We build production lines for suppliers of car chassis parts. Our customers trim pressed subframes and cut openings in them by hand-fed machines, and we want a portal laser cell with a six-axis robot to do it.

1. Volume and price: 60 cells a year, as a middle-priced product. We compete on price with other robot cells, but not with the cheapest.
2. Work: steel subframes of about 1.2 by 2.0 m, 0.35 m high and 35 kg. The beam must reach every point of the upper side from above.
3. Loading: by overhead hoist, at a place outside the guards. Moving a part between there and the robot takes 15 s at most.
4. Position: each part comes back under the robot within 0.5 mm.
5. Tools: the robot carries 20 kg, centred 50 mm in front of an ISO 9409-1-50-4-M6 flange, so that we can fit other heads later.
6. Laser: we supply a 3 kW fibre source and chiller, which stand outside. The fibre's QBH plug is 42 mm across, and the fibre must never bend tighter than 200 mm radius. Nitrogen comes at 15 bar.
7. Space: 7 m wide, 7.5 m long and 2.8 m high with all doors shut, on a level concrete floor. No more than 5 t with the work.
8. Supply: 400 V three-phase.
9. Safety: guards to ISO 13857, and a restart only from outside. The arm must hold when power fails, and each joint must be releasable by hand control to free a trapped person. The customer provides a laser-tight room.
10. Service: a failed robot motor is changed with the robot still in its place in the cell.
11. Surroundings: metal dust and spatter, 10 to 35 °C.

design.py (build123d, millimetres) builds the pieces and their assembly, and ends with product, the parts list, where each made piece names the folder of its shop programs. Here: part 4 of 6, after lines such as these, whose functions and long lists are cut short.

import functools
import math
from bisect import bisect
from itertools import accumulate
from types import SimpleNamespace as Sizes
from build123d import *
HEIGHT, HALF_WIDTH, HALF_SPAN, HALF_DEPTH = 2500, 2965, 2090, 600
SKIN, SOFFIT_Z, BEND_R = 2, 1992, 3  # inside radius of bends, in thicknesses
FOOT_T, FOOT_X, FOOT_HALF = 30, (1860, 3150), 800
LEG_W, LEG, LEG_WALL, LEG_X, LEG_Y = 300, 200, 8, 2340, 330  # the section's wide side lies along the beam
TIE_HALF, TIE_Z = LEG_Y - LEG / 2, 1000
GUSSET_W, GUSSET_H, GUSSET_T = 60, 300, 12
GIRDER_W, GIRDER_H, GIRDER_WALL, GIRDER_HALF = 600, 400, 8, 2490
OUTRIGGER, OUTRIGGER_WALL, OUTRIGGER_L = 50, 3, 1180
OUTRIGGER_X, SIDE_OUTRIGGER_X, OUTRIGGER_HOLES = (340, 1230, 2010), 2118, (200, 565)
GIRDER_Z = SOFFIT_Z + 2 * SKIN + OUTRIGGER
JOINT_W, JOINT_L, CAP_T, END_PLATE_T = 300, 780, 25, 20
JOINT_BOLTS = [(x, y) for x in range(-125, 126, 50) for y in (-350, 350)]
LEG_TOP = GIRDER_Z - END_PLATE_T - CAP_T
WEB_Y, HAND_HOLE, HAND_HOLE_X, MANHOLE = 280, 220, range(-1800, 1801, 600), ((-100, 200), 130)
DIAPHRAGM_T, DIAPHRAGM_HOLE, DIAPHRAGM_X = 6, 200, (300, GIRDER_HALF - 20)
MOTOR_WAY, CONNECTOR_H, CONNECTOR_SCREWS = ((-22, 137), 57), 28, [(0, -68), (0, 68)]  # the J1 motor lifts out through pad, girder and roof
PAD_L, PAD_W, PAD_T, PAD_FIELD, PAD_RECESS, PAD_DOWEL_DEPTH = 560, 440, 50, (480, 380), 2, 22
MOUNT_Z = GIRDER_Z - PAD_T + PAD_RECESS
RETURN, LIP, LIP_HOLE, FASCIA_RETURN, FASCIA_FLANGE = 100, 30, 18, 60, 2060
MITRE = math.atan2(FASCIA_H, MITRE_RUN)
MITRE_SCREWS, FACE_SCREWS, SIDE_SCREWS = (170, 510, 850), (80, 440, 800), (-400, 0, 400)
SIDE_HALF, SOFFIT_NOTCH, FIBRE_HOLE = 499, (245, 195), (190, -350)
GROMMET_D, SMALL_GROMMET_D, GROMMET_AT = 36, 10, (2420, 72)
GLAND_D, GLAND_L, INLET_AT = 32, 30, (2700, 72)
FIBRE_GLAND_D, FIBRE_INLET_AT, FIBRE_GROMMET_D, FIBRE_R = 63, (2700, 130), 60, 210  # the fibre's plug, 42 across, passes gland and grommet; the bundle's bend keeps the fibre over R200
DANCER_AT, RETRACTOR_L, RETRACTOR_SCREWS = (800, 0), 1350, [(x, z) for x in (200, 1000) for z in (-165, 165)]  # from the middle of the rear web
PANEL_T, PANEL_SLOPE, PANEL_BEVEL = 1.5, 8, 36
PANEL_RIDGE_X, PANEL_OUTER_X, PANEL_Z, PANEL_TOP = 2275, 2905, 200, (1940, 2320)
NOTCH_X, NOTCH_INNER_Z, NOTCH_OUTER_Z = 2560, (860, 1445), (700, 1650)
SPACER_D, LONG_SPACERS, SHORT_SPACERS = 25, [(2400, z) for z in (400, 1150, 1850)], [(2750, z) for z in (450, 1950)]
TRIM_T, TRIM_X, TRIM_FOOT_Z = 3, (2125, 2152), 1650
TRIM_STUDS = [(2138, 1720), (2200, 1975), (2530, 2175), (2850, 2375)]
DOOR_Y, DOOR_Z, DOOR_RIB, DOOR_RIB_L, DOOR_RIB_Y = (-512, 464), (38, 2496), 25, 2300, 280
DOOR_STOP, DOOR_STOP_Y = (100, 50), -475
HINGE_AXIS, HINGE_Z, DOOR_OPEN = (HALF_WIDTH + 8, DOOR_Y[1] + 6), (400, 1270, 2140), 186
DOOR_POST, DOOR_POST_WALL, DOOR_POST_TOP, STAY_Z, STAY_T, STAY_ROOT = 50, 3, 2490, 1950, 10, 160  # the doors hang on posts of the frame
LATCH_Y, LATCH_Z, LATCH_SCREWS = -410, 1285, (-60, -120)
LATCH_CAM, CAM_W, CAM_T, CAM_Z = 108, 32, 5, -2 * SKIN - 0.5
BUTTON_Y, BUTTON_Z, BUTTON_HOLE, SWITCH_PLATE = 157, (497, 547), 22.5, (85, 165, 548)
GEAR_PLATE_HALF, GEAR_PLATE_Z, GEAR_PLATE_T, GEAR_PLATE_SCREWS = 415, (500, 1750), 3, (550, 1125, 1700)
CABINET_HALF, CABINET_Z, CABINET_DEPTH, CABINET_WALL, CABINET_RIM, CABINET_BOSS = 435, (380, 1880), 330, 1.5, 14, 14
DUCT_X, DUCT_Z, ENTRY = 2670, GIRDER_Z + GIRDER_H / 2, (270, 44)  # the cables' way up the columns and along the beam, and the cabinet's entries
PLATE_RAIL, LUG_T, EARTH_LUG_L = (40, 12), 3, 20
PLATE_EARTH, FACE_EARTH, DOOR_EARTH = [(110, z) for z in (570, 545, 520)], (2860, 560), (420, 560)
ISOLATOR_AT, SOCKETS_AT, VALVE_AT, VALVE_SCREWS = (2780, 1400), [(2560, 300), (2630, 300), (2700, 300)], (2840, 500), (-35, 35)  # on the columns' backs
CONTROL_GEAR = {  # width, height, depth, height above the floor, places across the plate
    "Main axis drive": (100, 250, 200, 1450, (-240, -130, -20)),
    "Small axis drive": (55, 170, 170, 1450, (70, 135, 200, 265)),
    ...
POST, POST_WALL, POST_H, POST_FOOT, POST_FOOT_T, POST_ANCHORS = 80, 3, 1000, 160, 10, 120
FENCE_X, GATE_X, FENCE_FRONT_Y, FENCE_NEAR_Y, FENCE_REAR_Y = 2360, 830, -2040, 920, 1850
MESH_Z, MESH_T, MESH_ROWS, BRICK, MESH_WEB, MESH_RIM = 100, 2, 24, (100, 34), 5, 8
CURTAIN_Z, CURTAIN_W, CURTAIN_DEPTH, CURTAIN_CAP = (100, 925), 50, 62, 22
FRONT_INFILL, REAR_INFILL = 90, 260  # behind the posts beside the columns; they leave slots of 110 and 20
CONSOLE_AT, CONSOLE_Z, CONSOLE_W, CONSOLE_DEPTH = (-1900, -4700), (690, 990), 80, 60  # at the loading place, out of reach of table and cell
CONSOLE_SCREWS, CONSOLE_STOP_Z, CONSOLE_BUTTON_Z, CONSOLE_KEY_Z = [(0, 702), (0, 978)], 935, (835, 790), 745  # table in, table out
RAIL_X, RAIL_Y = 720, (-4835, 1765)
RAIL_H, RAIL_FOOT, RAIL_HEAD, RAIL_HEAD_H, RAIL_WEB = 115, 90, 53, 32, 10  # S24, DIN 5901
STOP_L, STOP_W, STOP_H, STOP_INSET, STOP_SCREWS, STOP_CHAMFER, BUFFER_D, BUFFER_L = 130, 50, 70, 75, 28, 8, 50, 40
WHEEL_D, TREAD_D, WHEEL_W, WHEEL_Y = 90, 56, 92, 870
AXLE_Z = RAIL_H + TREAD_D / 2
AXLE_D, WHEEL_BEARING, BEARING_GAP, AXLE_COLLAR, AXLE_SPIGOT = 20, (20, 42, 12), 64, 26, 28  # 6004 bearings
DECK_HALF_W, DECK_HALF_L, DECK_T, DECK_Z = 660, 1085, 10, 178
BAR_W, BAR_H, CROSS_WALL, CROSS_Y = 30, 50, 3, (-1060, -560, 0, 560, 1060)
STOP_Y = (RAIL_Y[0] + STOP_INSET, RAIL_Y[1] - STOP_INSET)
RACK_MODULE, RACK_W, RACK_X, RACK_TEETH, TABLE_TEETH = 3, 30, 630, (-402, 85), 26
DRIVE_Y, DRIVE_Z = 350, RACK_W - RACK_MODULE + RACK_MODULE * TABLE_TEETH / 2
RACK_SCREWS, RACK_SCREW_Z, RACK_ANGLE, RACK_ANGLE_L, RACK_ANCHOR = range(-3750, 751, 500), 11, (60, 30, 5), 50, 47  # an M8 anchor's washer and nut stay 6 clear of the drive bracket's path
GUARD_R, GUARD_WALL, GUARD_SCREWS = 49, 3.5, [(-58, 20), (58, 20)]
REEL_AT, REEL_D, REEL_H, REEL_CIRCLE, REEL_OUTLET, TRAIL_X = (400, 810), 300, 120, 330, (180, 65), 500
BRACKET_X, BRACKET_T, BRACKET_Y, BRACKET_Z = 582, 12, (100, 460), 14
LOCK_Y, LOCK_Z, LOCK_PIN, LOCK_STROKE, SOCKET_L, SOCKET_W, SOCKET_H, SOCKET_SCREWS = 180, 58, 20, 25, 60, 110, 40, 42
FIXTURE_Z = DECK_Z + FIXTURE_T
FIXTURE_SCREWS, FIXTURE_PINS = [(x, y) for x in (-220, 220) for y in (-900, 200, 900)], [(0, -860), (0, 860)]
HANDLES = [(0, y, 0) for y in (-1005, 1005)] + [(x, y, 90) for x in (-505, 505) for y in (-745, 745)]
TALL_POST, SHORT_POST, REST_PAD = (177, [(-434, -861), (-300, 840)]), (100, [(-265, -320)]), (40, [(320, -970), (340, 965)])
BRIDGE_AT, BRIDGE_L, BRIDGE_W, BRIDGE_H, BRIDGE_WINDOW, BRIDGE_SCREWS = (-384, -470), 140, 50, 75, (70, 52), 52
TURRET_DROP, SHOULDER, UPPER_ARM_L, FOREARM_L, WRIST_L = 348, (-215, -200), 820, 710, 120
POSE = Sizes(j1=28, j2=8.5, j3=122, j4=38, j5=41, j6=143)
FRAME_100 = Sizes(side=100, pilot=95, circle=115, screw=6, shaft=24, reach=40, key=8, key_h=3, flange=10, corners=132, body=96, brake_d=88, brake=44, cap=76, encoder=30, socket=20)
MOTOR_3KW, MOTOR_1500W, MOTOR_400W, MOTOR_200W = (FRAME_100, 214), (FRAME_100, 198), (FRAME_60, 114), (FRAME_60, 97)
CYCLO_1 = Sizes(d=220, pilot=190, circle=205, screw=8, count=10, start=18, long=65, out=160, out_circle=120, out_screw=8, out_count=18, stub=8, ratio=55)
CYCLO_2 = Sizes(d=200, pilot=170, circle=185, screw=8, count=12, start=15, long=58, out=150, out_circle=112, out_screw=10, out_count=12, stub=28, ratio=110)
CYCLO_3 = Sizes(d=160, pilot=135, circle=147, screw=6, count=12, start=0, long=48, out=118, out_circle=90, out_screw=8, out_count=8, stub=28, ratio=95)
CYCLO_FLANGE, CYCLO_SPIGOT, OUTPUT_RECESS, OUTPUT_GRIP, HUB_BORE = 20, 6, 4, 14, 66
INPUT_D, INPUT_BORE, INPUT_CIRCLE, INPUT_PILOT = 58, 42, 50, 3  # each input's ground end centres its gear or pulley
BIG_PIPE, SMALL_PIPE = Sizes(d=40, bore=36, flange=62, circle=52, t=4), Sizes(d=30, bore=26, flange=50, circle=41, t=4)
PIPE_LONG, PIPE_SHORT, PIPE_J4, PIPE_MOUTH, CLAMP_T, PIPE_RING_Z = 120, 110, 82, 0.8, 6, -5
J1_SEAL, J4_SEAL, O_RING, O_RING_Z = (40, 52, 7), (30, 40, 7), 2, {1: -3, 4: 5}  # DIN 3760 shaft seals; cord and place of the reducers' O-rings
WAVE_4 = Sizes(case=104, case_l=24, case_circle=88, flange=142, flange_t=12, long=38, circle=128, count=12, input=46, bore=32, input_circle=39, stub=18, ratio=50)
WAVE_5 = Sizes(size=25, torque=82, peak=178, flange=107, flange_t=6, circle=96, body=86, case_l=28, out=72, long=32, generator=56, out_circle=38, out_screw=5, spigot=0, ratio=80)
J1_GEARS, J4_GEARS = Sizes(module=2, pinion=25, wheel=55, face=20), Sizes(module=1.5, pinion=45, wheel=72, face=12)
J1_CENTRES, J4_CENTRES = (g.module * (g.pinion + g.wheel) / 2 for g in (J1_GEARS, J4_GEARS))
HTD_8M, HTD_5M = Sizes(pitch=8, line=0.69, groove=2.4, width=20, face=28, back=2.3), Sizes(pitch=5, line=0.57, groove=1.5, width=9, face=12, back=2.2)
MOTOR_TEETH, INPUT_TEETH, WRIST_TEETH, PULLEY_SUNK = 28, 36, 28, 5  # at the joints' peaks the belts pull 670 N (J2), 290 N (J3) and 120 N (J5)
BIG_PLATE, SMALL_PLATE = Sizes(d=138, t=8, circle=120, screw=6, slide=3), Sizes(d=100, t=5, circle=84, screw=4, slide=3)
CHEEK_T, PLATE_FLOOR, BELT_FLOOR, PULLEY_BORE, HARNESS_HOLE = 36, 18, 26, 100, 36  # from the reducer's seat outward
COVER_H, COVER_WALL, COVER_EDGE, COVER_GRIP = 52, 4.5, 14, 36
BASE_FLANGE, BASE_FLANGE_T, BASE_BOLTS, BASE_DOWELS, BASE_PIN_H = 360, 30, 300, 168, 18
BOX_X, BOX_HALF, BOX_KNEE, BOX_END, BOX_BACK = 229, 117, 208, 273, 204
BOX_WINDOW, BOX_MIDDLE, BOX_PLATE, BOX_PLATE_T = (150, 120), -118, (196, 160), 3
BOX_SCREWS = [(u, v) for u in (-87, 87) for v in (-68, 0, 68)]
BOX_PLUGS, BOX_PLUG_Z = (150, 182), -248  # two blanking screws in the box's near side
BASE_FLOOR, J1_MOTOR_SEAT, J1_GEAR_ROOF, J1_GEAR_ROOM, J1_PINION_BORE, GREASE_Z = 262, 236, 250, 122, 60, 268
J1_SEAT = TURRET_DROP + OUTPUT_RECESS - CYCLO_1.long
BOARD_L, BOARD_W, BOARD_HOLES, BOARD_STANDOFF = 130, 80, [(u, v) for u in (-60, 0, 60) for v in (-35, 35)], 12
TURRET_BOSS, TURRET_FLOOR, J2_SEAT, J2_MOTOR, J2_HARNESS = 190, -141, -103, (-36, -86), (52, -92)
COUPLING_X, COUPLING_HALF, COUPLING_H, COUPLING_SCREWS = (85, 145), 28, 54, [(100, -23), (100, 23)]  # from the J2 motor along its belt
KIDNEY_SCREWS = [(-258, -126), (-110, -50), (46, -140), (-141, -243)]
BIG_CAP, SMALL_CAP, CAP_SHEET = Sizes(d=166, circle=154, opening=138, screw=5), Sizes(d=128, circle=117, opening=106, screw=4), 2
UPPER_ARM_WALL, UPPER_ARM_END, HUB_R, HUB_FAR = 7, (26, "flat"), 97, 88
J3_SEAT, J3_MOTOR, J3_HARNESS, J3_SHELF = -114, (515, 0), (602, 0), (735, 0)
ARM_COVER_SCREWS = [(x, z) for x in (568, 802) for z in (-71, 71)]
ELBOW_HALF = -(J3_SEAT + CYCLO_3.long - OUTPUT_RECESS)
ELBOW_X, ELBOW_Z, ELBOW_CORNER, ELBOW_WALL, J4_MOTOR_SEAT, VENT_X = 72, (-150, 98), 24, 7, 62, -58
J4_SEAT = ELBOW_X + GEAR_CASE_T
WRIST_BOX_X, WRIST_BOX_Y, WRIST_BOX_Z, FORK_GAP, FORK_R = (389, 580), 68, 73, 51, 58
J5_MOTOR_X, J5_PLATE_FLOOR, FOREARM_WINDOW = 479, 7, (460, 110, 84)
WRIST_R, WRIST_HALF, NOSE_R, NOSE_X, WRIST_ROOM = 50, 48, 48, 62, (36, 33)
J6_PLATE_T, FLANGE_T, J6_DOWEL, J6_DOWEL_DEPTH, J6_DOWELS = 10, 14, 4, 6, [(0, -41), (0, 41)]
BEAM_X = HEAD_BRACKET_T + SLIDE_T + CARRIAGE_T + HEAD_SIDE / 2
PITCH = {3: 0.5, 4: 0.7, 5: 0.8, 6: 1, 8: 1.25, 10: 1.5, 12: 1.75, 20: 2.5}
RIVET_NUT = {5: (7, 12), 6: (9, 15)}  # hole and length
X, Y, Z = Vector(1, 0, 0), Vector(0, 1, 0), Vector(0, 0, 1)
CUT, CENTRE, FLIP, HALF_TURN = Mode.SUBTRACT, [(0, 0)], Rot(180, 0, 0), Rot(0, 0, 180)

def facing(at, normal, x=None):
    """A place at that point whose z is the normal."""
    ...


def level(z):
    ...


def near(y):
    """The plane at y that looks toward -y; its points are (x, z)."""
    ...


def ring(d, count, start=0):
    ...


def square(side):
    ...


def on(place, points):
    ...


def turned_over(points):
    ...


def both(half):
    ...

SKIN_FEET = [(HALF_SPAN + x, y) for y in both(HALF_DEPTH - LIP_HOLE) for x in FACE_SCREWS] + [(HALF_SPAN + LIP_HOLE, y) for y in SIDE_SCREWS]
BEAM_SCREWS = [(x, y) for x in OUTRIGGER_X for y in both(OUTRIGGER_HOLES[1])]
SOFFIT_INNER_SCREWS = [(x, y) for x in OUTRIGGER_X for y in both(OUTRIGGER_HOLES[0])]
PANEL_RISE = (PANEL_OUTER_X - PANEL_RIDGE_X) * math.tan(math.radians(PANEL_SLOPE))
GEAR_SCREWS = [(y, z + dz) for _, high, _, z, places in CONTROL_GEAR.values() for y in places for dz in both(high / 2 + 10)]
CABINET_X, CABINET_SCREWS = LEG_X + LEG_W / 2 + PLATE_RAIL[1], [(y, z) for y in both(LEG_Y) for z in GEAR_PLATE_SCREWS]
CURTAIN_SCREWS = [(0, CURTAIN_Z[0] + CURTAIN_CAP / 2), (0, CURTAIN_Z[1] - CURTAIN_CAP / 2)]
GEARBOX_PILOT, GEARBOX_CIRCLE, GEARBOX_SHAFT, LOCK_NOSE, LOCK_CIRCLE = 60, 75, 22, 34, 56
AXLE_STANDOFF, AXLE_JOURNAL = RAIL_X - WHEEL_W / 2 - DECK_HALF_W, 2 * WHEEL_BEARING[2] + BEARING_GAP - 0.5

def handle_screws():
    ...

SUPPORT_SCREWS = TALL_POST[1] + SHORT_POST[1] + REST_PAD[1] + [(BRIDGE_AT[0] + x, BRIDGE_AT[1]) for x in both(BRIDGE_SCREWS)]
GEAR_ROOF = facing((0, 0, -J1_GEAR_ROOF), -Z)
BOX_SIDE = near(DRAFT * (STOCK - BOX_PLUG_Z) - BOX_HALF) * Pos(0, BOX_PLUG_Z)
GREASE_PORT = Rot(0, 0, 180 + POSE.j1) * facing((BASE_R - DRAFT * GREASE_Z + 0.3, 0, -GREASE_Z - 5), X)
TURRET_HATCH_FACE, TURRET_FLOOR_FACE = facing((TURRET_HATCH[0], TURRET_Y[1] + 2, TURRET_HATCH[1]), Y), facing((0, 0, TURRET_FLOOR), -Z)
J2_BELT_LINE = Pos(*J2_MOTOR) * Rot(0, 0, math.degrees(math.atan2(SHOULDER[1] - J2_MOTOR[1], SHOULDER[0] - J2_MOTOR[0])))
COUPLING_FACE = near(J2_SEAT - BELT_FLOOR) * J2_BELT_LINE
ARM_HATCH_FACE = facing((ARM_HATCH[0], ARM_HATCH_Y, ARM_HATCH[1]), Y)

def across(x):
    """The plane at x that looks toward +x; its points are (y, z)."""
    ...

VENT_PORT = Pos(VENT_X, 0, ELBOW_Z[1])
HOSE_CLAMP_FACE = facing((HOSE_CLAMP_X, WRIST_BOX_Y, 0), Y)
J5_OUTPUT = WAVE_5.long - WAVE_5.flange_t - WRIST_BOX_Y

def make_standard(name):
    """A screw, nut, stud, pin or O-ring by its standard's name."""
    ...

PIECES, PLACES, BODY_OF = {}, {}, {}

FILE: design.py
S235, S355, DC01, C45, GEAR_STEEL, STAINLESS = "mild steel S235", "structural steel S355", "steel DC01", "steel C45", "case-hardening steel 16MnCr5", "stainless steel 304"
IRON, A356, AL6061, AL5052 = "ductile iron", "aluminium A356", "aluminium 6061-T6", "aluminium 5052-H32"  # the foundry treats A356 to T6, a step that is not listed
GREY, BLACK, YELLOW, PALE, DARK, FRAME_GREY = "#d6d6d4 paint", "#1b1b1b paint", "#f0e400 paint", "#d3d9e3 paint", "#575153 paint", "#85898c paint"
ORANGE, ARM_ORANGE, HEAD_GREY = "#e8481e paint", "#bd4a2e paint", "#a4a4a2 paint"


def enter(name, bodies, places, entry):
    PIECES[name], PLACES[name] = entry, places if isinstance(places, list) else [places]
    for k, copy in enumerate(every(name)):
        BODY_OF[copy] = bodies if isinstance(bodies, str) else bodies[k * len(bodies) // len(PLACES[name])]


def made(name, bodies, places, material, finish, **more):
    enter(name, bodies, places, {"folder": name.lower().replace(" ", "_"), "material": material, "finish": finish, **more})


def bought(name, bodies, places, what, finish=None, **more):
    enter(name, bodies, places, {"bought": what, **({"finish": finish} if finish else {}), **more})


def every(name):
    return [f"{name}-{k + 1}" for k in range(len(PLACES[name]))]


def copies(name, shape=None):
    shape = shape or make_standard(PIECES[name]["bought"])
    return [place * shape for place in PLACES[name]]


def point(place, *at):
    return [round(v, 3) for v in (place * Pos(*at)).position] if at else [round(v, 3) for v in place.position]


def way(place, direction=Z):
    return [round(v, 5) for v in (Location((0, 0, 0), place.orientation) * Pos(Vector(direction).normalized())).position]


def thread(size, start, end, male=False, pitch=None):
    return {"male": male, "d": size, "pitch": pitch or PITCH[size], "from": list(start), "to": list(end)}


def tapped(size, z0, z1, points):
    return [thread(size, (u, v, z0), (u, v, z1)) for u, v in points]


def rivet_nuts(name, size, places):
    bought(name, "portal", places, f"blind rivet nut M{size}, small head", "zinc steel", material=S235, grams={5: 1.8, 6: 4.2}[size], threads=tapped(size, -4, -RIVET_NUT[size][1], CENTRE))


def pair(places):
    """The places on the right, and those of the left side, which is the right turned half round."""
    places = places if isinstance(places, list) else [places]
    return places + [HALF_TURN * p for p in places]


# ---------------------------------------------------------------- portal frame
made("Foot plate", "portal", pair(Pos(LEG_X, 0, 0)), S235, "#262626 paint")
made("Leg", "portal", pair([Pos(LEG_X, y, FOOT_T) for y in both(LEG_Y)]), S355, FRAME_GREY)
made("Gusset", "portal", pair([Pos(LEG_X, y, FOOT_T) * Rot(0, 0, a) * Pos(side / 2, 0, 0) * near(GUSSET_T / 2) for y in both(LEG_Y) for a, side in ((0, LEG_W), (180, LEG_W), (math.copysign(90, y), LEG))]), S235, FRAME_GREY)
made("Tie", "portal", pair(facing((LEG_X, 0, TIE_Z), Y, -X)), S355, FRAME_GREY)
made("Head tube", "portal", pair(facing((LEG_X, 0, LEG_TOP - LEG / 2), Y, -X)), S355, FRAME_GREY, folder="tie")
made("Cap plate", "portal", pair(Pos(LEG_X, 0, LEG_TOP)), S235, FRAME_GREY)
made("Plate rail", "portal", [facing((LEG_X + LEG_W / 2, y, 0), X) for y in both(LEG_Y)], S235, FRAME_GREY)
made("Girder floor", "portal", level(GIRDER_Z), S355, FRAME_GREY)
made("Girder web", "portal", pair(near(-WEB_Y) * Pos(0, GIRDER_Z + GIRDER_H / 2)), S355, FRAME_GREY)
made("Girder roof", "portal", level(GIRDER_Z + GIRDER_H - GIRDER_WALL), S355, FRAME_GREY)
made("End plate", "portal", pair(Pos(LEG_X, 0, GIRDER_Z - END_PLATE_T)), S235, FRAME_GREY)
made("Diaphragm", "portal", pair([facing((x, 0, GIRDER_Z + GIRDER_H / 2), X) for x in DIAPHRAGM_X]), S235, FRAME_GREY)
made("Arm pad", "portal", level(GIRDER_Z) * FLIP, S235, BLACK)
made("Outrigger", "portal", pair([facing((x, 0, GIRDER_Z - OUTRIGGER / 2), Y, -X) for x in (*OUTRIGGER_X, SIDE_OUTRIGGER_X)]) + pair([facing((x, 0, GIRDER_Z + GIRDER_H + OUTRIGGER / 2), Y) for x in OUTRIGGER_X]), S235, FRAME_GREY)
SOFFIT_HANGERS = pair(on(level(GIRDER_Z - OUTRIGGER) * FLIP, SOFFIT_INNER_SCREWS))
rivet_nuts("Beam rivet nut", 6, [q for k, p in enumerate(PLACES["Outrigger"]) for q in on(p * near(-OUTRIGGER / 2), [(0, z) for z in both(OUTRIGGER_HOLES[k not in (3, 7)])])] + SOFFIT_HANGERS)
CONNECTOR = level(GIRDER_Z + GIRDER_WALL)
bought("Arm connector", "portal", CONNECTOR, "modular heavy-duty connector with cable clamps, a clip-in module 28 x 14 for each lead, 500 V 16 A and signal contacts", "#70757a paint", material="zinc", grams=600)
bought("Arm connector screw", "portal", on(CONNECTOR * level(CONNECTOR_H), CONNECTOR_SCREWS), "ISO4762 M6x35")
bought("Beam bolt", "portal", pair(on(Pos(LEG_X, 0, GIRDER_Z), JOINT_BOLTS)), "ISO4762 M20x40")

# ---------------------------------------------------------------- cladding and control gear
FACE_RIGHT, FACE_LEFT = near(SKIN - HALF_DEPTH) * Pos(HALF_SPAN, FOOT_T), facing((-HALF_SPAN, -HALF_DEPTH, FOOT_T), Y, -X)
made("Front face right", "portal", FACE_RIGHT, DC01, GREY)
made("Front face left", "portal", FACE_LEFT, DC01, GREY)
made("Rear face left", "portal", HALF_TURN * FACE_RIGHT, DC01, GREY)
made("Rear face right", "portal", HALF_TURN * FACE_LEFT, DC01, GREY)
made("Inner side", "portal", pair(facing((HALF_SPAN, 0, FOOT_T), X)), DC01, GREY)
made("Fascia", "portal", pair(near(SKIN - HALF_DEPTH) * Pos(0, SOFFIT_Z + SKIN)), DC01, GREY)
made("Roof", "portal", pair(level(HEIGHT - SKIN)), DC01, GREY)
made("Soffit", "portal", pair(level(SOFFIT_Z)), DC01, GREY)
bought("Skin foot screw", "portal", pair(on(level(FOOT_T + SKIN), SKIN_FEET)), "ISO7380 M6x12")
bought("Skin top screw", "portal", pair(on(Pos(SIDE_OUTRIGGER_X, 0, SOFFIT_Z + SKIN) * FLIP, [(0, y) for y in both(OUTRIGGER_HOLES[0])])), "ISO7380 M6x16")
bought("Roof screw", "portal", pair(on(level(HEIGHT), BEAM_SCREWS)), "ISO7380 M6x20")
bought("Soffit screw", "portal", pair(on(level(SOFFIT_Z) * FLIP, BEAM_SCREWS + SOFFIT_INNER_SCREWS)), "ISO7380 M6x20")
bought("Soffit washer", "portal", SOFFIT_HANGERS, "large plain washer 6.6 x 22 x 2 to ISO 7094", "zinc steel", material=S235, grams=5.4)
MITRE_JOINTS = pair([Pos(HALF_SPAN, y, SOFFIT_Z + SKIN) * Rot(0, -math.degrees(MITRE), 0) * Pos(s, 0, 0) for y in both(HALF_DEPTH - LIP_HOLE) for s in MITRE_SCREWS])
bought("Mitre screw", "portal", [p * level(SKIN) for p in MITRE_JOINTS], "ISO7380 M6x12")
bought("Mitre nut", "portal", [p * level(-SKIN) * FLIP for p in MITRE_JOINTS], "ISO4032 M6")
PANEL_RIDGE = (PANEL_RIDGE_X, -HALF_DEPTH - PANEL_RISE, PANEL_Z)
PANEL_RIGHT, PANEL_LEFT = Pos(*PANEL_RIDGE) * Rot(0, 0, PANEL_SLOPE) * near(0), Pos(-PANEL_RIDGE[0], *PANEL_RIDGE[1:]) * Rot(0, 0, 180 - PANEL_SLOPE) * near(0)
THROAT = ((NOTCH_X - PANEL_RIDGE_X) / math.cos(math.radians(PANEL_SLOPE)) - PANEL_T, sum(NOTCH_INNER_Z) / 2 - PANEL_Z, 0)
made("Orange panel right", "portal", PANEL_RIGHT, DC01, ORANGE)
made("Orange panel left", "portal", PANEL_LEFT * level(-PANEL_T), DC01, ORANGE)
made("Notch rim", "portal", [PANEL_RIGHT * facing(THROAT, X, -Y), PANEL_LEFT * facing(THROAT, X, Y)], DC01, ORANGE)
for name, spots in (("Long spacer", LONG_SPACERS), ("Short spacer", SHORT_SPACERS)):
    made(name, "portal", [facing((s * x, -HALF_DEPTH, z), -Y, X * s) for s in (1, -1) for x, z in spots], S235, ORANGE)
bought("Panel screw", "portal", [facing((s * x, SKIN - HALF_DEPTH, z), Y) for s in (1, -1) for x, z in LONG_SPACERS + SHORT_SPACERS], "ISO7380 M6x12")
made("Trim", "portal", [near(-HALF_DEPTH) * Pos(HALF_SPAN, TRIM_FOOT_Z), facing((-HALF_SPAN, -HALF_DEPTH - TRIM_T, TRIM_FOOT_Z), Y, -X)], DC01, "#2c2c2c paint")
bought("Trim stud", "portal", [facing((s * x, -HALF_DEPTH - TRIM_T, z), Y) for s in (1, -1) for x, z in TRIM_STUDS], "STUD M5x12", "#2c2c2c paint")
bought("Trim nut", "portal", [facing((s * x, SKIN - HALF_DEPTH, z), Y) for s in (1, -1) for x, z in TRIM_STUDS], "ISO4032 M5")
bought("Grommet", "portal", [facing((s * GROMMET_AT[0], HALF_DEPTH - SKIN, GROMMET_AT[1]), Y) for s in (1, -1)], "rubber grommet 36 x 2", "#c8c8c6 plastic", material="rubber EPDM", grams=6)
bought("Fibre grommet", "portal", pair(facing((*FIBRE_HOLE, SOFFIT_Z + SKIN), -Z)), "rubber grommet 60 x 2, bore 56", "#c8c8c6 plastic", material="rubber EPDM", grams=10)
bought("Small grommet", "portal", [facing((s * GROMMET_AT[0], SKIN - HALF_DEPTH, GROMMET_AT[1]), -Y) for s in (1, -1)], "rubber grommet 10 x 2", "#c8c8c6 plastic", material="rubber EPDM", grams=1)
GLAND, FIBRE_GLAND = facing((INLET_AT[0], HALF_DEPTH, INLET_AT[1]), Y), facing((-FIBRE_INLET_AT[0], HALF_DEPTH, FIBRE_INLET_AT[1]), Y)
bought("Cable gland", "portal", GLAND, "cable gland M32x1.5 with strain relief, 11 to 21", "#c8c8c6 plastic", material="PA6", grams=28, threads=[thread(GLAND_D, (0, 0, 0), (0, 0, -11), True, 1.5)])
bought("Gland nut", "portal", GLAND * level(-SKIN) * FLIP, "lock nut M32x1.5", "#c8c8c6 plastic", material="PA6", grams=5, threads=[thread(GLAND_D, (0, 0, 0), (0, 0, 7), False, 1.5)])
bought("Fibre gland", "portal", FIBRE_GLAND, "split cable gland M63x1.5, bore 52, with a slit insert for 8, 6, 4 and 4 mm", "#c8c8c6 plastic", material="PA6", grams=90, threads=[thread(FIBRE_GLAND_D, (0, 0, 0), (0, 0, -11), True, 1.5)])
bought("Fibre gland nut", "portal", FIBRE_GLAND * level(-SKIN) * FLIP, "lock nut M63x1.5", "#c8c8c6 plastic", material="PA6", grams=12, threads=[thread(FIBRE_GLAND_D, (0, 0, 0), (0, 0, 7), False, 1.5)])
RETRACTOR = Pos(0, WEB_Y + GIRDER_WALL, DUCT_Z)
bought("Fibre retractor", "portal", RETRACTOR, f"hose retractor with sprung dancer, open sheaves R{FIBRE_R}, 1300 take-up, 30 N", "aluminium", material=AL6061, grams=8000)
bought("Retractor screw", "portal", [RETRACTOR * facing((x, 15, z), Y) for x, z in RETRACTOR_SCREWS], "ISO4762 M6x25")

DOORS, LATCHES, LATCH = ["right door", "left door"], ["right latch", "left latch"], facing((HALF_WIDTH + SKIN, LATCH_Y, LATCH_Z), X)
made("Door", DOORS, pair(facing((HALF_WIDTH, 0, 0), X)), DC01, GREY)
made("Door rib", DOORS, pair([Pos(HALF_WIDTH - DOOR_RIB / 2, y, sum(DOOR_Z) / 2) for y in both(DOOR_RIB_Y)]), S235, GREY)
made("Door stop", "portal", pair(near(DOOR_STOP_Y) * Pos(HALF_WIDTH, FOOT_T)), S235, FRAME_GREY)
made("Door post", "portal", pair(Pos(HALF_WIDTH - DOOR_POST / 2, SIDE_HALF - DOOR_POST / 2, 0)), S235, GREY)
made("Door stay", "portal", pair(Pos(LEG_X + LEG_W / 2, 0, STAY_Z)), S235, FRAME_GREY)
bought("Hinge pin", "portal", pair([Pos(*HINGE_AXIS, z) for z in HINGE_Z]), "weld-on lift-off hinge 80", GREY, material=S235, grams=45)
bought("Hinge socket", DOORS, PLACES["Hinge pin"], "weld-on lift-off hinge 80", GREY, material=S235, grams=28)
bought("Latch housing", DOORS, pair(LATCH), "swing handle with key lock, quarter turn and detent", "#c2c2c0 paint", material="zinc", grams=150, threads=tapped(5, 0, 8, [(0, z) for z in LATCH_SCREWS]))
bought("Latch handle", LATCHES, pair(LATCH), "swing handle with key lock, quarter turn and detent", "#b4b4b2 paint", material="zinc", grams=90, threads=tapped(5, CAM_Z - CAM_T + 0.2, CAM_Z - CAM_T + 12.2, CENTRE))
made("Latch cam", LATCHES, pair(LATCH * level(CAM_Z - CAM_T)), S355, "zinc steel")
bought("Cam washer", LATCHES, pair(LATCH * level(CAM_Z - CAM_T - 1)), "ISO7089 M5")
bought("Cam screw", LATCHES, pair(LATCH * level(CAM_Z - CAM_T - 1) * FLIP), "ISO7380 M5x12")
bought("Latch screw", DOORS, pair(on(LATCH * level(-SKIN) * FLIP, [(0, -z) for z in LATCH_SCREWS])), "ISO7380 M5x8")

BUTTONS = [facing((HALF_SPAN - SKIN, BUTTON_Y, z), -X) for z in BUTTON_Z]
BUTTON_THREAD = [thread(22, (0, 0, 0), (0, 0, -14), True, 1)]
made("Switch plate", "portal", pair(facing((HALF_SPAN, BUTTON_Y, SWITCH_PLATE[2]), -X, -Y)), DC01, "#bdbdbb paint")
bought("Reset button", "portal", pair(BUTTONS[0]), "push button 22 mm, 1 NO, 24 V 2 A, as pre-reset only", "black plastic", material="PA6", grams=35, threads=BUTTON_THREAD)
bought("Stop button", "portal", pair(BUTTONS[1]), "emergency stop button 22 mm, 2 NC, 24 V 2 A", "#7a1512 plastic", material="PA6", grams=50, threads=BUTTON_THREAD)
bought("Button nut", "portal", pair([p * level(-2 * SKIN) * FLIP for p in BUTTONS]), "ring nut M22x1", "black plastic", material="PA6", grams=3, threads=[thread(22, (0, 0, 0), (0, 0, 6), False, 1)])

CABINET, GEAR_FACE = across(CABINET_X), across(CABINET_X + CABINET_BOSS + GEAR_PLATE_T)
ENCLOSURE = "steel enclosure IP54, 870 x 1500 x 350, with sealed and locked door and two split cable entry frames"  # its 3.5 m2 shed the 350 W of losses at 18 K
bought("Cabinet", "portal", CABINET, ENCLOSURE, FRAME_GREY, material=DC01, grams=35000)
bought("Cabinet door", "cabinet door", CABINET, ENCLOSURE, FRAME_GREY, material=DC01, grams=17000)
made("Gear plate", "portal", GEAR_FACE * level(-GEAR_PLATE_T), "galvanised steel DX51D", "zinc steel")
bought("Gear plate screw", "portal", on(GEAR_FACE, CABINET_SCREWS), "ISO4762 M6x25")
for name, what, finish, grams in (("Main axis drive", "servo drive 400 V 3 kW, 30 A peak, with built-in braking resistor, brake output, STO, SS1 and safe position", "#3a3f46 plastic", 4200), ("Small axis drive", "servo drive 400 V 750 W, 8 A peak, with built-in braking resistor, brake output, STO, SS1 and safe position", "#3a3f46 plastic", 1400),
                                  ("Height controller", "capacitive height controller with lift drive, 24 V 4 A", "#2f5c8f plastic", 900), ("Motion controller", "robot motion controller with I/O, EtherCAT, 24 V 1.5 A", "#b8bcc0 plastic", 2000),
                                  ("Safety controller", "two-channel safety controller with safe zone monitoring and a 6 A relay output, 24 V 0.5 A", "#e6c800 plastic", 500), ("Power supply", "power supply 400 V to 24 V 20 A, fused", "#9aa0a6 paint", 1500),
                                  ("Contactor", "safety contactor 400 V 32 A, coil 24 V", "#55595e plastic", 600), ("Main switch", "main switch with circuit breaker and type B residual current trip, 400 V 20 A", "#e2e2e0 plastic", 500),
                                  ("Battery unit", "battery unit 24 V 5 A, 3 Ah, with charger and timer, for up to 60 C", "#3a3f46 plastic", 3500)):
    bought(name, "portal", on(GEAR_FACE, [(y, CONTROL_GEAR[name][3]) for y in CONTROL_GEAR[name][4]]), what, finish, grams=grams)
rivet_nuts("Plate rivet nut", 5, on(GEAR_FACE, GEAR_SCREWS))
bought("Control gear screw", "portal", on(GEAR_FACE * level(LUG_T), GEAR_SCREWS), "ISO7380 M5x16")

# One stud for each earth wire: the supply's, and a bond each to the back of the right column and to its door. The left door's stud is spare.
EARTHS = on(GEAR_FACE, PLATE_EARTH) + [facing((FACE_EARTH[0], HALF_DEPTH - SKIN, FACE_EARTH[1]), -Y, -X)] + pair(facing((HALF_WIDTH, *DOOR_EARTH), -X, Z))
EARTHED = ["portal"] * 4 + DOORS
bought("Earth stud", EARTHED, [p * level(-t) for p, t in zip(EARTHS, [GEAR_PLATE_T] * 3 + [SKIN] * 3)], "STUD M5x12", GREY)
bought("Earth lug", EARTHED[:5], EARTHS[:5], "ring cable lug M5 for 6 mm2, tinned", "zinc steel", material="copper", grams=3)
bought("Earth lock washer", EARTHED[:5], [p * level(1) for p in EARTHS[:5]], "serrated lock washer DIN 6798 A 5.3", "zinc steel", material="spring steel", grams=0.3)
bought("Earth nut", EARTHED[:5], [p * level(1.6) for p in EARTHS[:5]], "ISO4032 M5")

ISOLATOR, *SOCKETS = (facing((x, HALF_DEPTH, z), Y) for x, z in (ISOLATOR_AT, *SOCKETS_AT))
LOAD_SWITCH, NUT_THREAD = "load-break switch 400 V 32 A, three poles, single-hole mounting, with padlock handle", [thread(22, (0, 0, 0), (0, 0, 6), False, 1)]
bought("Isolator handle", "portal", ISOLATOR, LOAD_SWITCH, "#c0281e plastic", material="PA6", grams=60, threads=BUTTON_THREAD)
bought("Isolator", "portal", ISOLATOR * level(-SKIN) * FLIP, LOAD_SWITCH, "#55595e plastic", grams=200, threads=[thread(22, (0, 0, 0), (0, 0, 14), False, 1)])
bought("Panel socket", "portal", SOCKETS, "keyed circular socket 22 mm, 19 poles, 24 V 2 A", "black plastic", material="PA6", grams=40, threads=BUTTON_THREAD)
bought("Socket nut", "portal", [p * level(-SKIN) * FLIP for p in SOCKETS], "ring nut M22x1", "black plastic", material="PA6", grams=3, threads=NUT_THREAD)
VALVE = facing((-VALVE_AT[0], HALF_DEPTH - SKIN, VALVE_AT[1]), -Y)
bought("Gas valve", "portal", VALVE, "proportional gas valve 24 V 8 W, 25 bar, normally shut, for 6 mm hose", "aluminium", grams=700, threads=tapped(5, 0, 10, [(0, v) for v in VALVE_SCREWS]))
bought("Valve screw", "portal", on(VALVE * level(-SKIN) * FLIP, [(0, v) for v in VALVE_SCREWS]), "ISO7380 M5x10")

# ---------------------------------------------------------------- fence
GATES = [Pos(s * x, y, 0) * Rot(0, 0, 90 + 90 * s) for s in (1, -1) for x, y in ((FENCE_X, FENCE_FRONT_Y), (GATE_X, FENCE_REAR_Y))]
POSTS = [Pos(s * FENCE_X, y, 0) for s in (1, -1) for y in (-FENCE_NEAR_Y, FENCE_NEAR_Y, FENCE_REAR_Y)]
made("Post", "portal", POSTS, S235, YELLOW)
made("Curtain post", "portal", GATES, S235, YELLOW)
CONSOLE_POST = Pos(*CONSOLE_AT, 0) * Rot(0, 0, -90)
made("Console post", "portal", CONSOLE_POST, S235, YELLOW)
made("Post foot", "portal", [*POSTS, *GATES, CONSOLE_POST], S235, YELLOW)
made("Post cap", "portal", [p * level(POST_H - POST_WALL) for p in (*POSTS, *GATES, CONSOLE_POST)], S235, YELLOW)
made("Front mesh", "portal", [facing((s * FENCE_X - MESH_T / 2, (FENCE_FRONT_Y - FENCE_NEAR_Y) / 2, MESH_Z), X) for s in (1, -1)], DC01, YELLOW)
made("Side mesh", "portal", [facing((s * FENCE_X - MESH_T / 2, (FENCE_REAR_Y + FENCE_NEAR_Y) / 2, MESH_Z), X) for s in (1, -1)], DC01, YELLOW)
made("Rear mesh", "portal", [near(FENCE_REAR_Y + MESH_T / 2) * Pos(s * (FENCE_X + GATE_X) / 2, MESH_Z) for s in (1, -1)], DC01, YELLOW)
for name, side, wide in (("Front infill", -1, FRONT_INFILL), ("Rear infill", 1, REAR_INFILL)):
    made(name, "portal", [facing((s * FENCE_X - MESH_T / 2, side * (FENCE_NEAR_Y - (POST + wide) / 2), MESH_Z), X) for s in (1, -1)], DC01, YELLOW)
CURTAIN = "safety light curtain 750 mm, type 4, 24 V 0.2 A"
bought("Light curtain", "portal", [p * Pos(POST / 2, 0, CURTAIN_Z[0] + CURTAIN_CAP) for p in GATES], CURTAIN, "#ecec10 paint", material=AL6061, grams=1300)
bought("Curtain window", "portal", PLACES["Light curtain"], CURTAIN, "#66666a plastic", material="acrylic", grams=80)
bought("Curtain cap", "portal", [p * Pos(POST / 2, 0, z) for p in GATES for _, z in CURTAIN_SCREWS], CURTAIN, "black plastic", material="PA6-GF30", grams=60)
bought("Curtain screw", "portal", [p * facing((42, 0, 0), X) for p in PLACES["Curtain cap"]], "ISO4762 M5x55")
rivet_nuts("Post rivet nut", 5, [p * facing((0, 0, 0), X) for p in PLACES["Curtain cap"]])
CONSOLE, STATION = CONSOLE_POST * across(POST / 2), "control station IP65, 24 V 2 A: emergency stop (2 NC), two hold-to-run buttons (2 NO each) and key switch"
bought("Console", "portal", CONSOLE, STATION, "#c8c8c6 plastic", material="PC", grams=600)
bought("Console stop", "portal", CONSOLE * Pos(0, CONSOLE_STOP_Z, CONSOLE_DEPTH), STATION, "#c0281e plastic", material="PA6", grams=20)
bought("Console button", "portal", [CONSOLE * Pos(0, z, CONSOLE_DEPTH) for z in CONSOLE_BUTTON_Z], STATION, "black plastic", material="PA6", grams=12)
bought("Console key", "portal", CONSOLE * Pos(0, CONSOLE_KEY_Z, CONSOLE_DEPTH), STATION, "chrome", material="zinc", grams=40)
bought("Console screw", "portal", on(CONSOLE * level(42), CONSOLE_SCREWS), "ISO4762 M5x55")
rivet_nuts("Console rivet nut", 5, on(CONSOLE, CONSOLE_SCREWS))

# ---------------------------------------------------------------- rails, table and fixture
bought("Rail", "portal", [Pos(x, 0, 0) for x in (RAIL_X, -RAIL_X)], "light rail S24 DIN 5901, 6600 long, head planed to 53 h8, drilled", "#4d494a paint", material=C45, grams=161000,
       threads=tapped(12, RAIL_H, RAIL_H - 22, [(0, y + dy) for y in STOP_Y for dy in both(STOP_SCREWS)]) + [thread(8, (-RAIL_WEB / 2, LOCK_Y + y, LOCK_Z), (RAIL_WEB / 2, LOCK_Y + y, LOCK_Z)) for y in both(SOCKET_SCREWS)])
made("End stop", "portal", [Pos(x, y, RAIL_H) * Rot(0, 0, a) for x in (RAIL_X, -RAIL_X) for y, a in zip(STOP_Y, (90, -90))], S235, "#77777a paint")
bought("End stop screw", "portal", [q for p in PLACES["End stop"] for q in on(p * level(STOP_H - 16), [(x, 0) for x in both(STOP_SCREWS)])], "ISO4762 M12x70")
bought("Buffer", "portal", [p * facing((STOP_L / 2, 0, TREAD_D / 2), X) for p in PLACES["End stop"]], "rubber buffer 50 x 40 with M10 stud", "#68686a plastic", material="rubber NR", grams=130, threads=[thread(10, (0, 0, 0), (0, 0, -15), True)])
bought("Rack", "portal", Pos(RACK_X, DRIVE_Y, 0), "gear rack module 3, 30 x 30, hardened, 4600 long, tapped M6", "blackened steel", material=C45, grams=29000,
       threads=[thread(6, (-RACK_W / 2, y, RACK_SCREW_Z), (14 - RACK_W / 2, y, RACK_SCREW_Z)) for y in RACK_SCREWS])
made("Rack bracket", "portal", [facing((RACK_X - RACK_W / 2, DRIVE_Y + y, 0), Y, -X) for y in RACK_SCREWS], S235, "#4d494a paint")
bought("Rack screw", "portal", [p * facing((RACK_ANGLE[2], RACK_SCREW_Z, 0), X) for p in PLACES["Rack bracket"]], "ISO4762 M6x16")
bought("Cable trough", "portal", Pos(TRAIL_X, 0, 0), "floor cable trough 60 x 15, galvanised, 4630 long", "#4d494a paint", material="galvanised steel DX51D", grams=4800)
bought("Cable anchor", "portal", Pos(TRAIL_X, FENCE_REAR_Y, 0), "floor cable clamp for three leads", "black plastic", material="PA6-GF30", grams=60)
SOCKET = facing((RAIL_X - RAIL_WEB / 2, LOCK_Y, LOCK_Z), -X)
made("Lock socket", "portal", SOCKET, C45, "blackened steel")
bought("Lock socket screw", "portal", on(SOCKET * level(SOCKET_L - 10), [(x, 0) for x in both(SOCKET_SCREWS)]), "ISO4762 M8x60")

made("Deck", "table", level(DECK_Z - DECK_T), S235, PALE)
made("Side bar", "table", pair(facing((DECK_HALF_W - BAR_W / 2, 0, AXLE_Z), Y)), S235, PALE)
made("Cross tube", "table", [facing((0, y, AXLE_Z), X) for y in CROSS_Y], S235, PALE)
made("Drive bracket", "table", across(BRACKET_X), S235, PALE)
AXLES, WHEELS = pair([facing((DECK_HALF_W, y, AXLE_Z), X) for y in both(WHEEL_Y)]), [f"wheel {k}" for k in (1, 2, 3, 4)]
BEARINGS = [p * level(AXLE_STANDOFF + z) for p in AXLES for z in (0, WHEEL_BEARING[2] + BEARING_GAP)]
AXLE_ENDS = [q for p in AXLES for q in (p * level(AXLE_STANDOFF + AXLE_JOURNAL + 0.5), p * level(-BAR_W) * FLIP)]
made("Axle", "table", AXLES, C45, "steel")
made("Wheel", WHEELS[:2], [p * level(AXLE_STANDOFF) for p in AXLES[:2]], C45, "zinc steel")
made("Floating wheel", WHEELS[2:], [p * level(AXLE_STANDOFF) for p in AXLES[2:]], C45, "zinc steel")
SPOOLS = every("Wheel") + every("Floating wheel")
bought("Wheel bearing inner", "table", BEARINGS, "BEARING 6004")
bought("Wheel bearing outer", WHEELS, BEARINGS, "BEARING 6004")
made("Wheel spacer", "table", [p * level(AXLE_STANDOFF + WHEEL_BEARING[2]) for p in AXLES], S235, "steel")
made("End washer", "table", AXLE_ENDS, S235, "zinc steel")
bought("Axle screw", "table", [p * level(3) for p in AXLE_ENDS], "ISO7380 M8x20")
DRIVE, LOCK = across(BRACKET_X) * Pos(DRIVE_Y, DRIVE_Z), across(BRACKET_X) * Pos(LOCK_Y, LOCK_Z)
GEARMOTOR, SOLENOID = "servo gearmotor 400 V 750 W with brake and encoder, planetary gearbox 25:1, 54 Nm", "solenoid shot bolt 24 V 30 W, 20 x 25, sprung shut, with position switch"
bought("Table gearmotor", "table", DRIVE, GEARMOTOR, BLACK, grams=6500, threads=tapped(6, 0, -14, ring(GEARBOX_CIRCLE, 4, 45)))
bought("Table gearmotor shaft", "table pinion", DRIVE * Rot(0, 0, -90), GEARMOTOR, "steel", material=C45, grams=700)
made("Table pinion", "table pinion", DRIVE * Rot(0, 0, -90) * level(RACK_X - RACK_W / 2 - BRACKET_X), GEAR_STEEL, "blackened steel")
made("Pinion guard", "table", DRIVE * level(BRACKET_T), "PA12", "dark grey plastic")
bought("Guard screw", "table", on(DRIVE * level(BRACKET_T + 8), GUARD_SCREWS), "ISO4762 M5x16")
REEL = Pos(*REEL_AT, DECK_Z - DECK_T)
bought("Cable reel", "table", REEL, "spring cable reel for three leads, 5 m, without slip rings, 500 V 6 A", BLACK, grams=7000)
bought("Reel screw", "table", on(REEL * level(-8) * FLIP, ring(REEL_CIRCLE, 3)), "ISO4762 M6x16")
bought("Lock solenoid", "table", LOCK, SOLENOID, BLACK, grams=2000, threads=tapped(6, 0, -14, ring(LOCK_CIRCLE, 4, 45)))
bought("Lock pin", "lock pin", LOCK, SOLENOID, "steel", material=C45, grams=600)
bought("Table drive screw", "table", on(DRIVE * level(BRACKET_T), ring(GEARBOX_CIRCLE, 4, 45)) + on(LOCK * level(BRACKET_T), ring(LOCK_CIRCLE, 4, 45)), "ISO4762 M6x25")

made("Fixture plate", "table", level(DECK_Z), AL5052, "#5f595b paint")
bought("Fixture pin", "table", Pos(*FIXTURE_PINS[0], DECK_Z - DECK_T), "ISO2338 20x30")
bought("Diamond pin", "table", Pos(*FIXTURE_PINS[1], DECK_Z), "locating pin DIN 6321 C 20 x 12, hardened and ground", "steel", material=C45, grams=24)
bought("Fixture screw", "table", on(level(FIXTURE_Z), FIXTURE_SCREWS), "ISO10642 M10x30", "blackened steel")
made("Tall post", "table", on(level(FIXTURE_Z), TALL_POST[1]), C45, DARK)
made("Short post", "table", on(level(FIXTURE_Z), SHORT_POST[1]), C45, DARK)
made("Rest pad", "table", on(level(FIXTURE_Z), REST_PAD[1]), C45, DARK)
made("Bridge", "table", Pos(*BRIDGE_AT, FIXTURE_Z), S235, DARK)
bought("Support screw", "table", on(level(DECK_Z) * FLIP, turned_over(SUPPORT_SCREWS)), "ISO10642 M10x35")
bought("Handle", "table", [Pos(x, y, FIXTURE_Z) * Rot(0, 0, a) for x, y, a in HANDLES], "bow handle 240", "black plastic", material="PA6-GF30", grams=190)
bought("Handle screw", "table", on(level(FIXTURE_Z + 15), handle_screws()), "ISO4762 M8x30", "blackened steel")
bought("Subframe", "table", level(FIXTURE_Z), "car subframe, pressed steel (the workpiece)", "steel", material=DC01, grams=35000, prop=True)

# ---------------------------------------------------------------- arm
BASE = level(MOUNT_Z)
TURRET = BASE * level(-TURRET_DROP) * Rot(0, 0, POSE.j1)
ARM = TURRET * Pos(SHOULDER[0], 0, SHOULDER[1]) * Rot(0, POSE.j2, 0)
ELBOW = ARM * Pos(UPPER_ARM_L, 0, 0) * Rot(0, POSE.j3, 0)
FOREARM = ELBOW * Rot(POSE.j4, 0, 0)
WRIST = FOREARM * Pos(FOREARM_L, 0, 0) * Rot(0, POSE.j5, 0)
FLANGE = WRIST * Pos(WRIST_L, 0, 0) * Rot(POSE.j6, 0, 0)
TOOL, HEAD = FLANGE * across(0), FLANGE * Pos(BEAM_X, 0, 0)
LINKS = ["portal", "turret", "upper arm", "elbow", "forearm", "wrist", "flange"]

# Each reducer's seat on the link that carries it, and the same place on the link that it turns.
SEAT = {1: (BASE * facing((0, 0, -J1_SEAT), -Z), TURRET * facing((0, 0, TURRET_DROP - J1_SEAT), -Z)),
        2: (TURRET * facing((SHOULDER[0], J2_SEAT, SHOULDER[1]), Y), ARM * facing((0, J2_SEAT, 0), Y)),
        3: (ARM * facing((UPPER_ARM_L, J3_SEAT, 0), Y), ELBOW * facing((0, J3_SEAT, 0), Y)),
        4: (ELBOW * across(J4_SEAT), FOREARM * across(J4_SEAT)),
        5: (FOREARM * facing((FOREARM_L, J5_OUTPUT - WAVE_5.long, 0), Y), WRIST * facing((0, J5_OUTPUT - WAVE_5.long, 0), Y)),
        6: (WRIST * across(NOSE_X + J6_PLATE_T), FLANGE * across(NOSE_X + J6_PLATE_T - WRIST_L))}
# Each motor's flange, with x toward its sockets.
MOTOR_AT = {1: BASE * facing((J1_CENTRES, 0, -J1_MOTOR_SEAT), -Z, -Y), 2: TURRET * near(J2_SEAT - PLATE_FLOOR) * Pos(*J2_MOTOR), 3: ARM * near(J3_SEAT - PLATE_FLOOR) * Pos(*J3_MOTOR) * HALF_TURN,
            4: ELBOW * facing((J4_MOTOR_SEAT, 0, -J4_CENTRES), X, Z), 5: FOREARM * near(J5_PLATE_FLOOR - WRIST_BOX_Y) * Pos(J5_MOTOR_X, 0) * HALF_TURN, 6: WRIST * across(NOSE_X)}
ROTOR_AT = {**MOTOR_AT, 1: MOTOR_AT[1] * Rot(0, 0, -90), 4: MOTOR_AT[4] * HALF_TURN}
MOTOR = {1: MOTOR_3KW, 2: MOTOR_3KW, 3: MOTOR_1500W, 4: MOTOR_400W, 5: MOTOR_400W, 6: MOTOR_200W}
MOTOR_NAME = {MOTOR_3KW[1]: ("400 V 3 kW, 9.5 Nm, 28 Nm peak, 4500 rpm", 8500), MOTOR_1500W[1]: ("400 V 1.5 kW, 4.8 Nm, 14 Nm peak, 4500 rpm", 6000), MOTOR_400W[1]: ("400 V 400 W, 1.27 Nm, 3.8 Nm peak, 6500 rpm", 1600), MOTOR_200W[1]: ("400 V 200 W, 0.64 Nm, 1.9 Nm peak, 6500 rpm", 1200)}

made("Base", "portal", BASE, IRON, BLACK)
made("Turret", "turret", TURRET, IRON, ARM_ORANGE)
made("Upper arm", "upper arm", ARM, IRON, ARM_ORANGE)
made("Elbow", "elbow", ELBOW, A356, BLACK)
made("Forearm", "forearm", FOREARM, A356, ARM_ORANGE)
made("Wrist", "wrist", WRIST, A356, "#2b2d2e paint")
bought("Base bolt", "portal", on(BASE * level(-BASE_FLANGE_T) * FLIP, square(BASE_BOLTS)), "ISO4762 M20x60", "blackened steel")
bought("Base dowel", "portal", BASE * Pos(0, -BASE_DOWELS, -BASE_PIN_H), f"ISO2338 12x{BASE_PIN_H + PAD_DOWEL_DEPTH}")
bought("Base diamond pin", "portal", BASE * Pos(0, BASE_DOWELS, 0) * FLIP, "relieved locating pin 12 x 40, hardened and ground", "steel", material=C45, grams=30)
for name, link, place, what in (("Grease plug", "portal", BASE * GREASE_PORT, "plug M10 with relief valve"), ("Breather", "elbow", ELBOW * VENT_PORT, "breather M10 with filter")):
    bought(name, link, place, what, BLACK, material=S235, grams=50, threads=[thread(10, (0, 0, 0), (0, 0, -10), True)])
BOX = BASE * facing((BOX_X, 0, BOX_MIDDLE), X)
BOARD = BOX * level(BOX_PLATE_T - BOARD_STANDOFF - 1.6)
made("Box plate", "portal", BOX, DC01, BLACK)
bought("Box plate screw", "portal", on(BOX * level(BOX_PLATE_T), BOX_SCREWS), "ISO7380 M5x12", "blackened steel")
bought("Box blanking screw", "portal", on(BASE * BOX_SIDE, [(x, 0) for x in BOX_PLUGS]), "ISO4026 M10x10", "blackened steel")
bought("Board standoff", "portal", on(BOX * level(BOX_PLATE_T) * FLIP, BOARD_HOLES), f"STANDOFF M3x{BOARD_STANDOFF}", "blackened steel")
made("Brake board", "portal", BOARD, "FR4", "green plastic")
bought("Board screw", "portal", on(BOARD * FLIP, BOARD_HOLES), "ISO4762 M3x6")

for j, (frame, long) in MOTOR.items():
    rating, grams = MOTOR_NAME[long]
    what = f"AC servo motor {rating}, with 24 V brake, heat sensor and safety-rated 17-bit absolute encoder" + ", one hybrid socket" * (j == 6)
    bought(f"J{j} stator", LINKS[j - 1], MOTOR_AT[j], what, BLACK, grams=round(0.6 * grams))
    bought(f"J{j} rotor", f"J{j} rotor", ROTOR_AT[j], what, "steel", material=C45, grams=round(0.22 * grams))
    bought(f"J{j} brake", LINKS[j - 1], MOTOR_AT[j], what, "#4a4d52 paint", grams=round(0.14 * grams))
    bought(f"J{j} encoder", LINKS[j - 1], MOTOR_AT[j], what, "#b3261e plastic", grams=round(0.04 * grams))
    bought(f"J{j} motor screw", LINKS[j - 1], on(MOTOR_AT[j] * level(-frame.flange) * FLIP, ring(frame.circle, 4, 45)), f"ISO4762 M{frame.screw}x{ {1: 20, 5: 12}.get(j, 16)}")

for j, unit, torque, grams in ((1, CYCLO_1, 1250, (7000, 7500, 1000)), (2, CYCLO_2, 1100, (5200, 6000, 1200)), (3, CYCLO_3, 420, (2700, 2900, 1000))):
    (fixed, moving), what = SEAT[j], f"hollow-shaft cycloidal reducer {unit.d}, {unit.ratio}:1, {torque} Nm, sealed, with crossed-roller output bearing"
    bought(f"J{j} reducer case", LINKS[j - 1], fixed, what, "blackened steel", material=C45, grams=grams[0])
    bought(f"J{j} reducer output", LINKS[j], moving, what, "steel", material=C45, grams=grams[1],
           threads=tapped(unit.out_screw, unit.long, unit.long - 19, ring(unit.out_circle, unit.out_count)) + tapped(4, unit.long, unit.long - 9, ring(BIG_PIPE.circle, 4, 45)))
    bought(f"J{j} reducer input", f"J{j} input", fixed, what, "steel", material=C45, grams=grams[2], threads=tapped(4, -unit.stub - INPUT_PILOT, 12 - unit.stub - INPUT_PILOT, ring(INPUT_CIRCLE, 6)))
    bought(f"J{j} case screw", LINKS[j - 1], on(fixed * level(CYCLO_FLANGE), ring(unit.circle, unit.count, unit.start)), f"ISO4762 M{unit.screw}x{35 if unit.screw == 8 else 30}", "blackened steel")
    bought(f"J{j} output screw", LINKS[j], on(moving * level(unit.long + OUTPUT_GRIP), ring(unit.out_circle, unit.out_count)), f"ISO4762 M{unit.out_screw}x30")
    bought(f"J{j} pipe screw", LINKS[j], on(moving * level(unit.long + BIG_PIPE.t + CLAMP_T), ring(BIG_PIPE.circle, 4, 45)), "ISO4762 M4x16")
    wheel, screw = (J1_GEARS.face, 25) if j == 1 else (HTD_8M.face - PULLEY_SUNK, 30)
    bought(f"J{j} input screw", f"J{j} input", on(fixed * level(-unit.stub - wheel) * FLIP, ring(INPUT_CIRCLE, 6)), f"ISO4762 M4x{screw}")
made("Long pipe", ["turret", "upper arm"], [SEAT[1][1] * level(CYCLO_1.long), SEAT[2][1] * level(CYCLO_2.long)], S355, "steel")
made("Short pipe", "elbow", SEAT[3][1] * level(CYCLO_3.long), S355, "steel")
made("Pipe clamp", LINKS[1:4], [p * level(BIG_PIPE.t) for p in PLACES["Long pipe"] + PLACES["Short pipe"]], "PA12", "dark grey plastic")
bought("Pipe O-ring", LINKS[1:4], [p * level(PIPE_RING_Z) for p in PLACES["Long pipe"] + PLACES["Short pipe"]], f"ORING {BIG_PIPE.d - 1}x{O_RING}", material="rubber NBR")
made("J1 pinion", "J1 rotor", ROTOR_AT[1] * level(FRAME_100.reach - J1_GEARS.face), GEAR_STEEL, "steel")
made("J1 centre gear", "J1 input", SEAT[1][0] * level(-CYCLO_1.stub) * FLIP, GEAR_STEEL, "steel")

BELT_LINKS, PULLEY_Z = ["turret", "upper arm"], CYCLO_2.stub - PLATE_FLOOR
J2_BELT, J3_BELT, J5_BELT = math.dist(J2_MOTOR, SHOULDER), UPPER_ARM_L - J3_MOTOR[0], FOREARM_L - J5_MOTOR_X
made("Big motor plate", BELT_LINKS, [MOTOR_AT[2], MOTOR_AT[3]], S235, "zinc steel")
bought("Big plate screw", BELT_LINKS, [q for j in (2, 3) for q in on(MOTOR_AT[j] * level(BIG_PLATE.t), ring(BIG_PLATE.circle, 4))], "ISO7380 M6x20")
bought("Motor pulley", ["J2 rotor", "J3 rotor"], [ROTOR_AT[j] * level(PULLEY_Z) for j in (2, 3)], f"timing pulley HTD 8M, {MOTOR_TEETH} teeth, flanged, bore 24 with keyway", "aluminium", material=AL6061, grams=250,
       threads=[thread(5, (-22, 0, HTD_8M.face / 2), (-12, 0, HTD_8M.face / 2))])
bought("Input pulley", ["J2 input", "J3 input"], [SEAT[j][0] * level(-CYCLO_2.stub) * FLIP for j in (2, 3)], f"timing pulley HTD 8M, {INPUT_TEETH} teeth, bore {INPUT_BORE}, pilot {INPUT_D} H7", "aluminium", material=AL6061, grams=360)
bought("J2 belt", "turret", TURRET * near(J2_SEAT - CYCLO_2.stub) * J2_BELT_LINE, "high-torque timing belt 680-8M-20, 1300 N working tension", "black rubber", material="rubber CR", grams=80)
bought("J3 belt", "upper arm", MOTOR_AT[3] * level(PULLEY_Z) * HALF_TURN, "high-torque timing belt 864-8M-20, 1300 N working tension", "black rubber", material="rubber CR", grams=100)
COUPLING = TURRET * COUPLING_FACE
bought("J2 coupling", "turret", COUPLING, "keyed modular connector on a foot, a clip-in module 28 x 14 for each lead, 500 V 16 A and signal contacts", "#70757a plastic", material="PA6-GF30", grams=200)
bought("Coupling screw", "turret", on(COUPLING * level(COUPLING_H - 5), COUPLING_SCREWS), "ISO4762 M4x55")
TURRET_COVER, ARM_COVER = TURRET * near(J2_SEAT - CHEEK_T), ARM * near(J3_SEAT - CHEEK_T)
made("Turret cover", "turret", TURRET_COVER, A356, ARM_ORANGE)
made("Arm cover", "upper arm", ARM_COVER, A356, ARM_ORANGE)

bought("Belt cover screw", BELT_LINKS, on(TURRET_COVER * level(COVER_GRIP), KIDNEY_SCREWS) + on(ARM_COVER * level(COVER_GRIP), ARM_COVER_SCREWS), "ISO4762 M5x45", "blackened steel")
made("Big cap", BELT_LINKS, [TURRET * TURRET_FLOOR_FACE, ARM * facing((0, HUB_FAR, 0), Y)], DC01, ARM_ORANGE)
bought("Big cap screw", BELT_LINKS, [q for p in PLACES["Big cap"] for q in on(p * level(CAP_SHEET), ring(BIG_CAP.circle, 4, 45))], "ISO7380 M5x10", "blackened steel")
CAP_LINKS, SMALL_CAPS = ["turret", "elbow"], [TURRET * TURRET_HATCH_FACE, ELBOW * facing((0, ELBOW_HALF, 0), Y)]
made("Turret hatch", "turret", SMALL_CAPS[0], DC01, ARM_ORANGE, folder="small_cap")
made("Elbow hatch", "elbow", SMALL_CAPS[1], DC01, BLACK, folder="small_cap")
bought("Hatch screw", CAP_LINKS, [q for p in SMALL_CAPS for q in on(p * level(CAP_SHEET), ring(SMALL_CAP.circle, 4, 45))], "ISO7380 M4x8", "blackened steel")
bought("Hose eye", CAP_LINKS, [p * level(CAP_SHEET) * Rot(0, 0, a) for p, a in zip(SMALL_CAPS, (58, -62))], "hinged hose guide eye 32, snaps open, M6 stud", "black plastic", material="PA6-GF30", grams=30, threads=[thread(6, (0, 0, 0), (0, 0, -10), True)])
bought("Hose eye nut", CAP_LINKS, [p * FLIP for p in SMALL_CAPS], "ISO4032 M6")
made("Arm hatch", "upper arm", ARM * ARM_HATCH_FACE, DC01, ARM_ORANGE)
bought("Arm hatch screw", "upper arm", on(ARM * ARM_HATCH_FACE * level(CAP_SHEET), ring(SMALL_CAP.circle, 4, 45)), "ISO7380 M4x8", "blackened steel")
bought("Hose clamp", "forearm", FOREARM * HOSE_CLAMP_FACE, "hinged hose clamp 32 with rubber insert, snaps open, M6 stud", "black plastic", material="PA6-GF30", grams=35, threads=[thread(6, (0, 0, 0), (0, 0, -10), True)])

J4_UNIT, J4_INPUT = f"hollow-shaft strain wave reducer size 32, {WAVE_4.ratio}:1, 99 Nm, sealed, with crossed-roller output bearing", SEAT[4][0] * Rot(0, 0, -90)
for j, size, mouth, bore in ((1, J1_SEAL, BASE * GEAR_ROOF, CYCLO_1.pilot), (4, J4_SEAL, ELBOW * across(ELBOW_X), WAVE_4.case)):  # these close the two gear rooms' grease baths
    bought(f"J{j} pipe seal", LINKS[j - 1], mouth * level(-size[2]), "shaft seal DIN 3760 A {} x {} x {}".format(*size), "black rubber", material="rubber NBR", grams=10)
    bought(f"J{j} O-ring", LINKS[j - 1], SEAT[j][0] * level(O_RING_Z[j]), f"ORING {bore - 2 * O_RING}x{O_RING}", material="rubber NBR")
bought("J4 reducer case", "elbow", SEAT[4][0], J4_UNIT, "blackened steel", material=C45, grams=1000, threads=tapped(5, 0, 12, ring(WAVE_4.case_circle, 8)))
bought("J4 reducer output", "forearm", SEAT[4][1], J4_UNIT, "steel", material=C45, grams=1500, threads=tapped(4, WAVE_4.long, WAVE_4.long - 8, ring(SMALL_PIPE.circle, 4, 45)))
bought("J4 reducer input", "J4 input", J4_INPUT, J4_UNIT, "steel", material=C45, grams=350, threads=tapped(3, -WAVE_4.stub - INPUT_PILOT, 10 - WAVE_4.stub - INPUT_PILOT, ring(WAVE_4.input_circle, 6)))
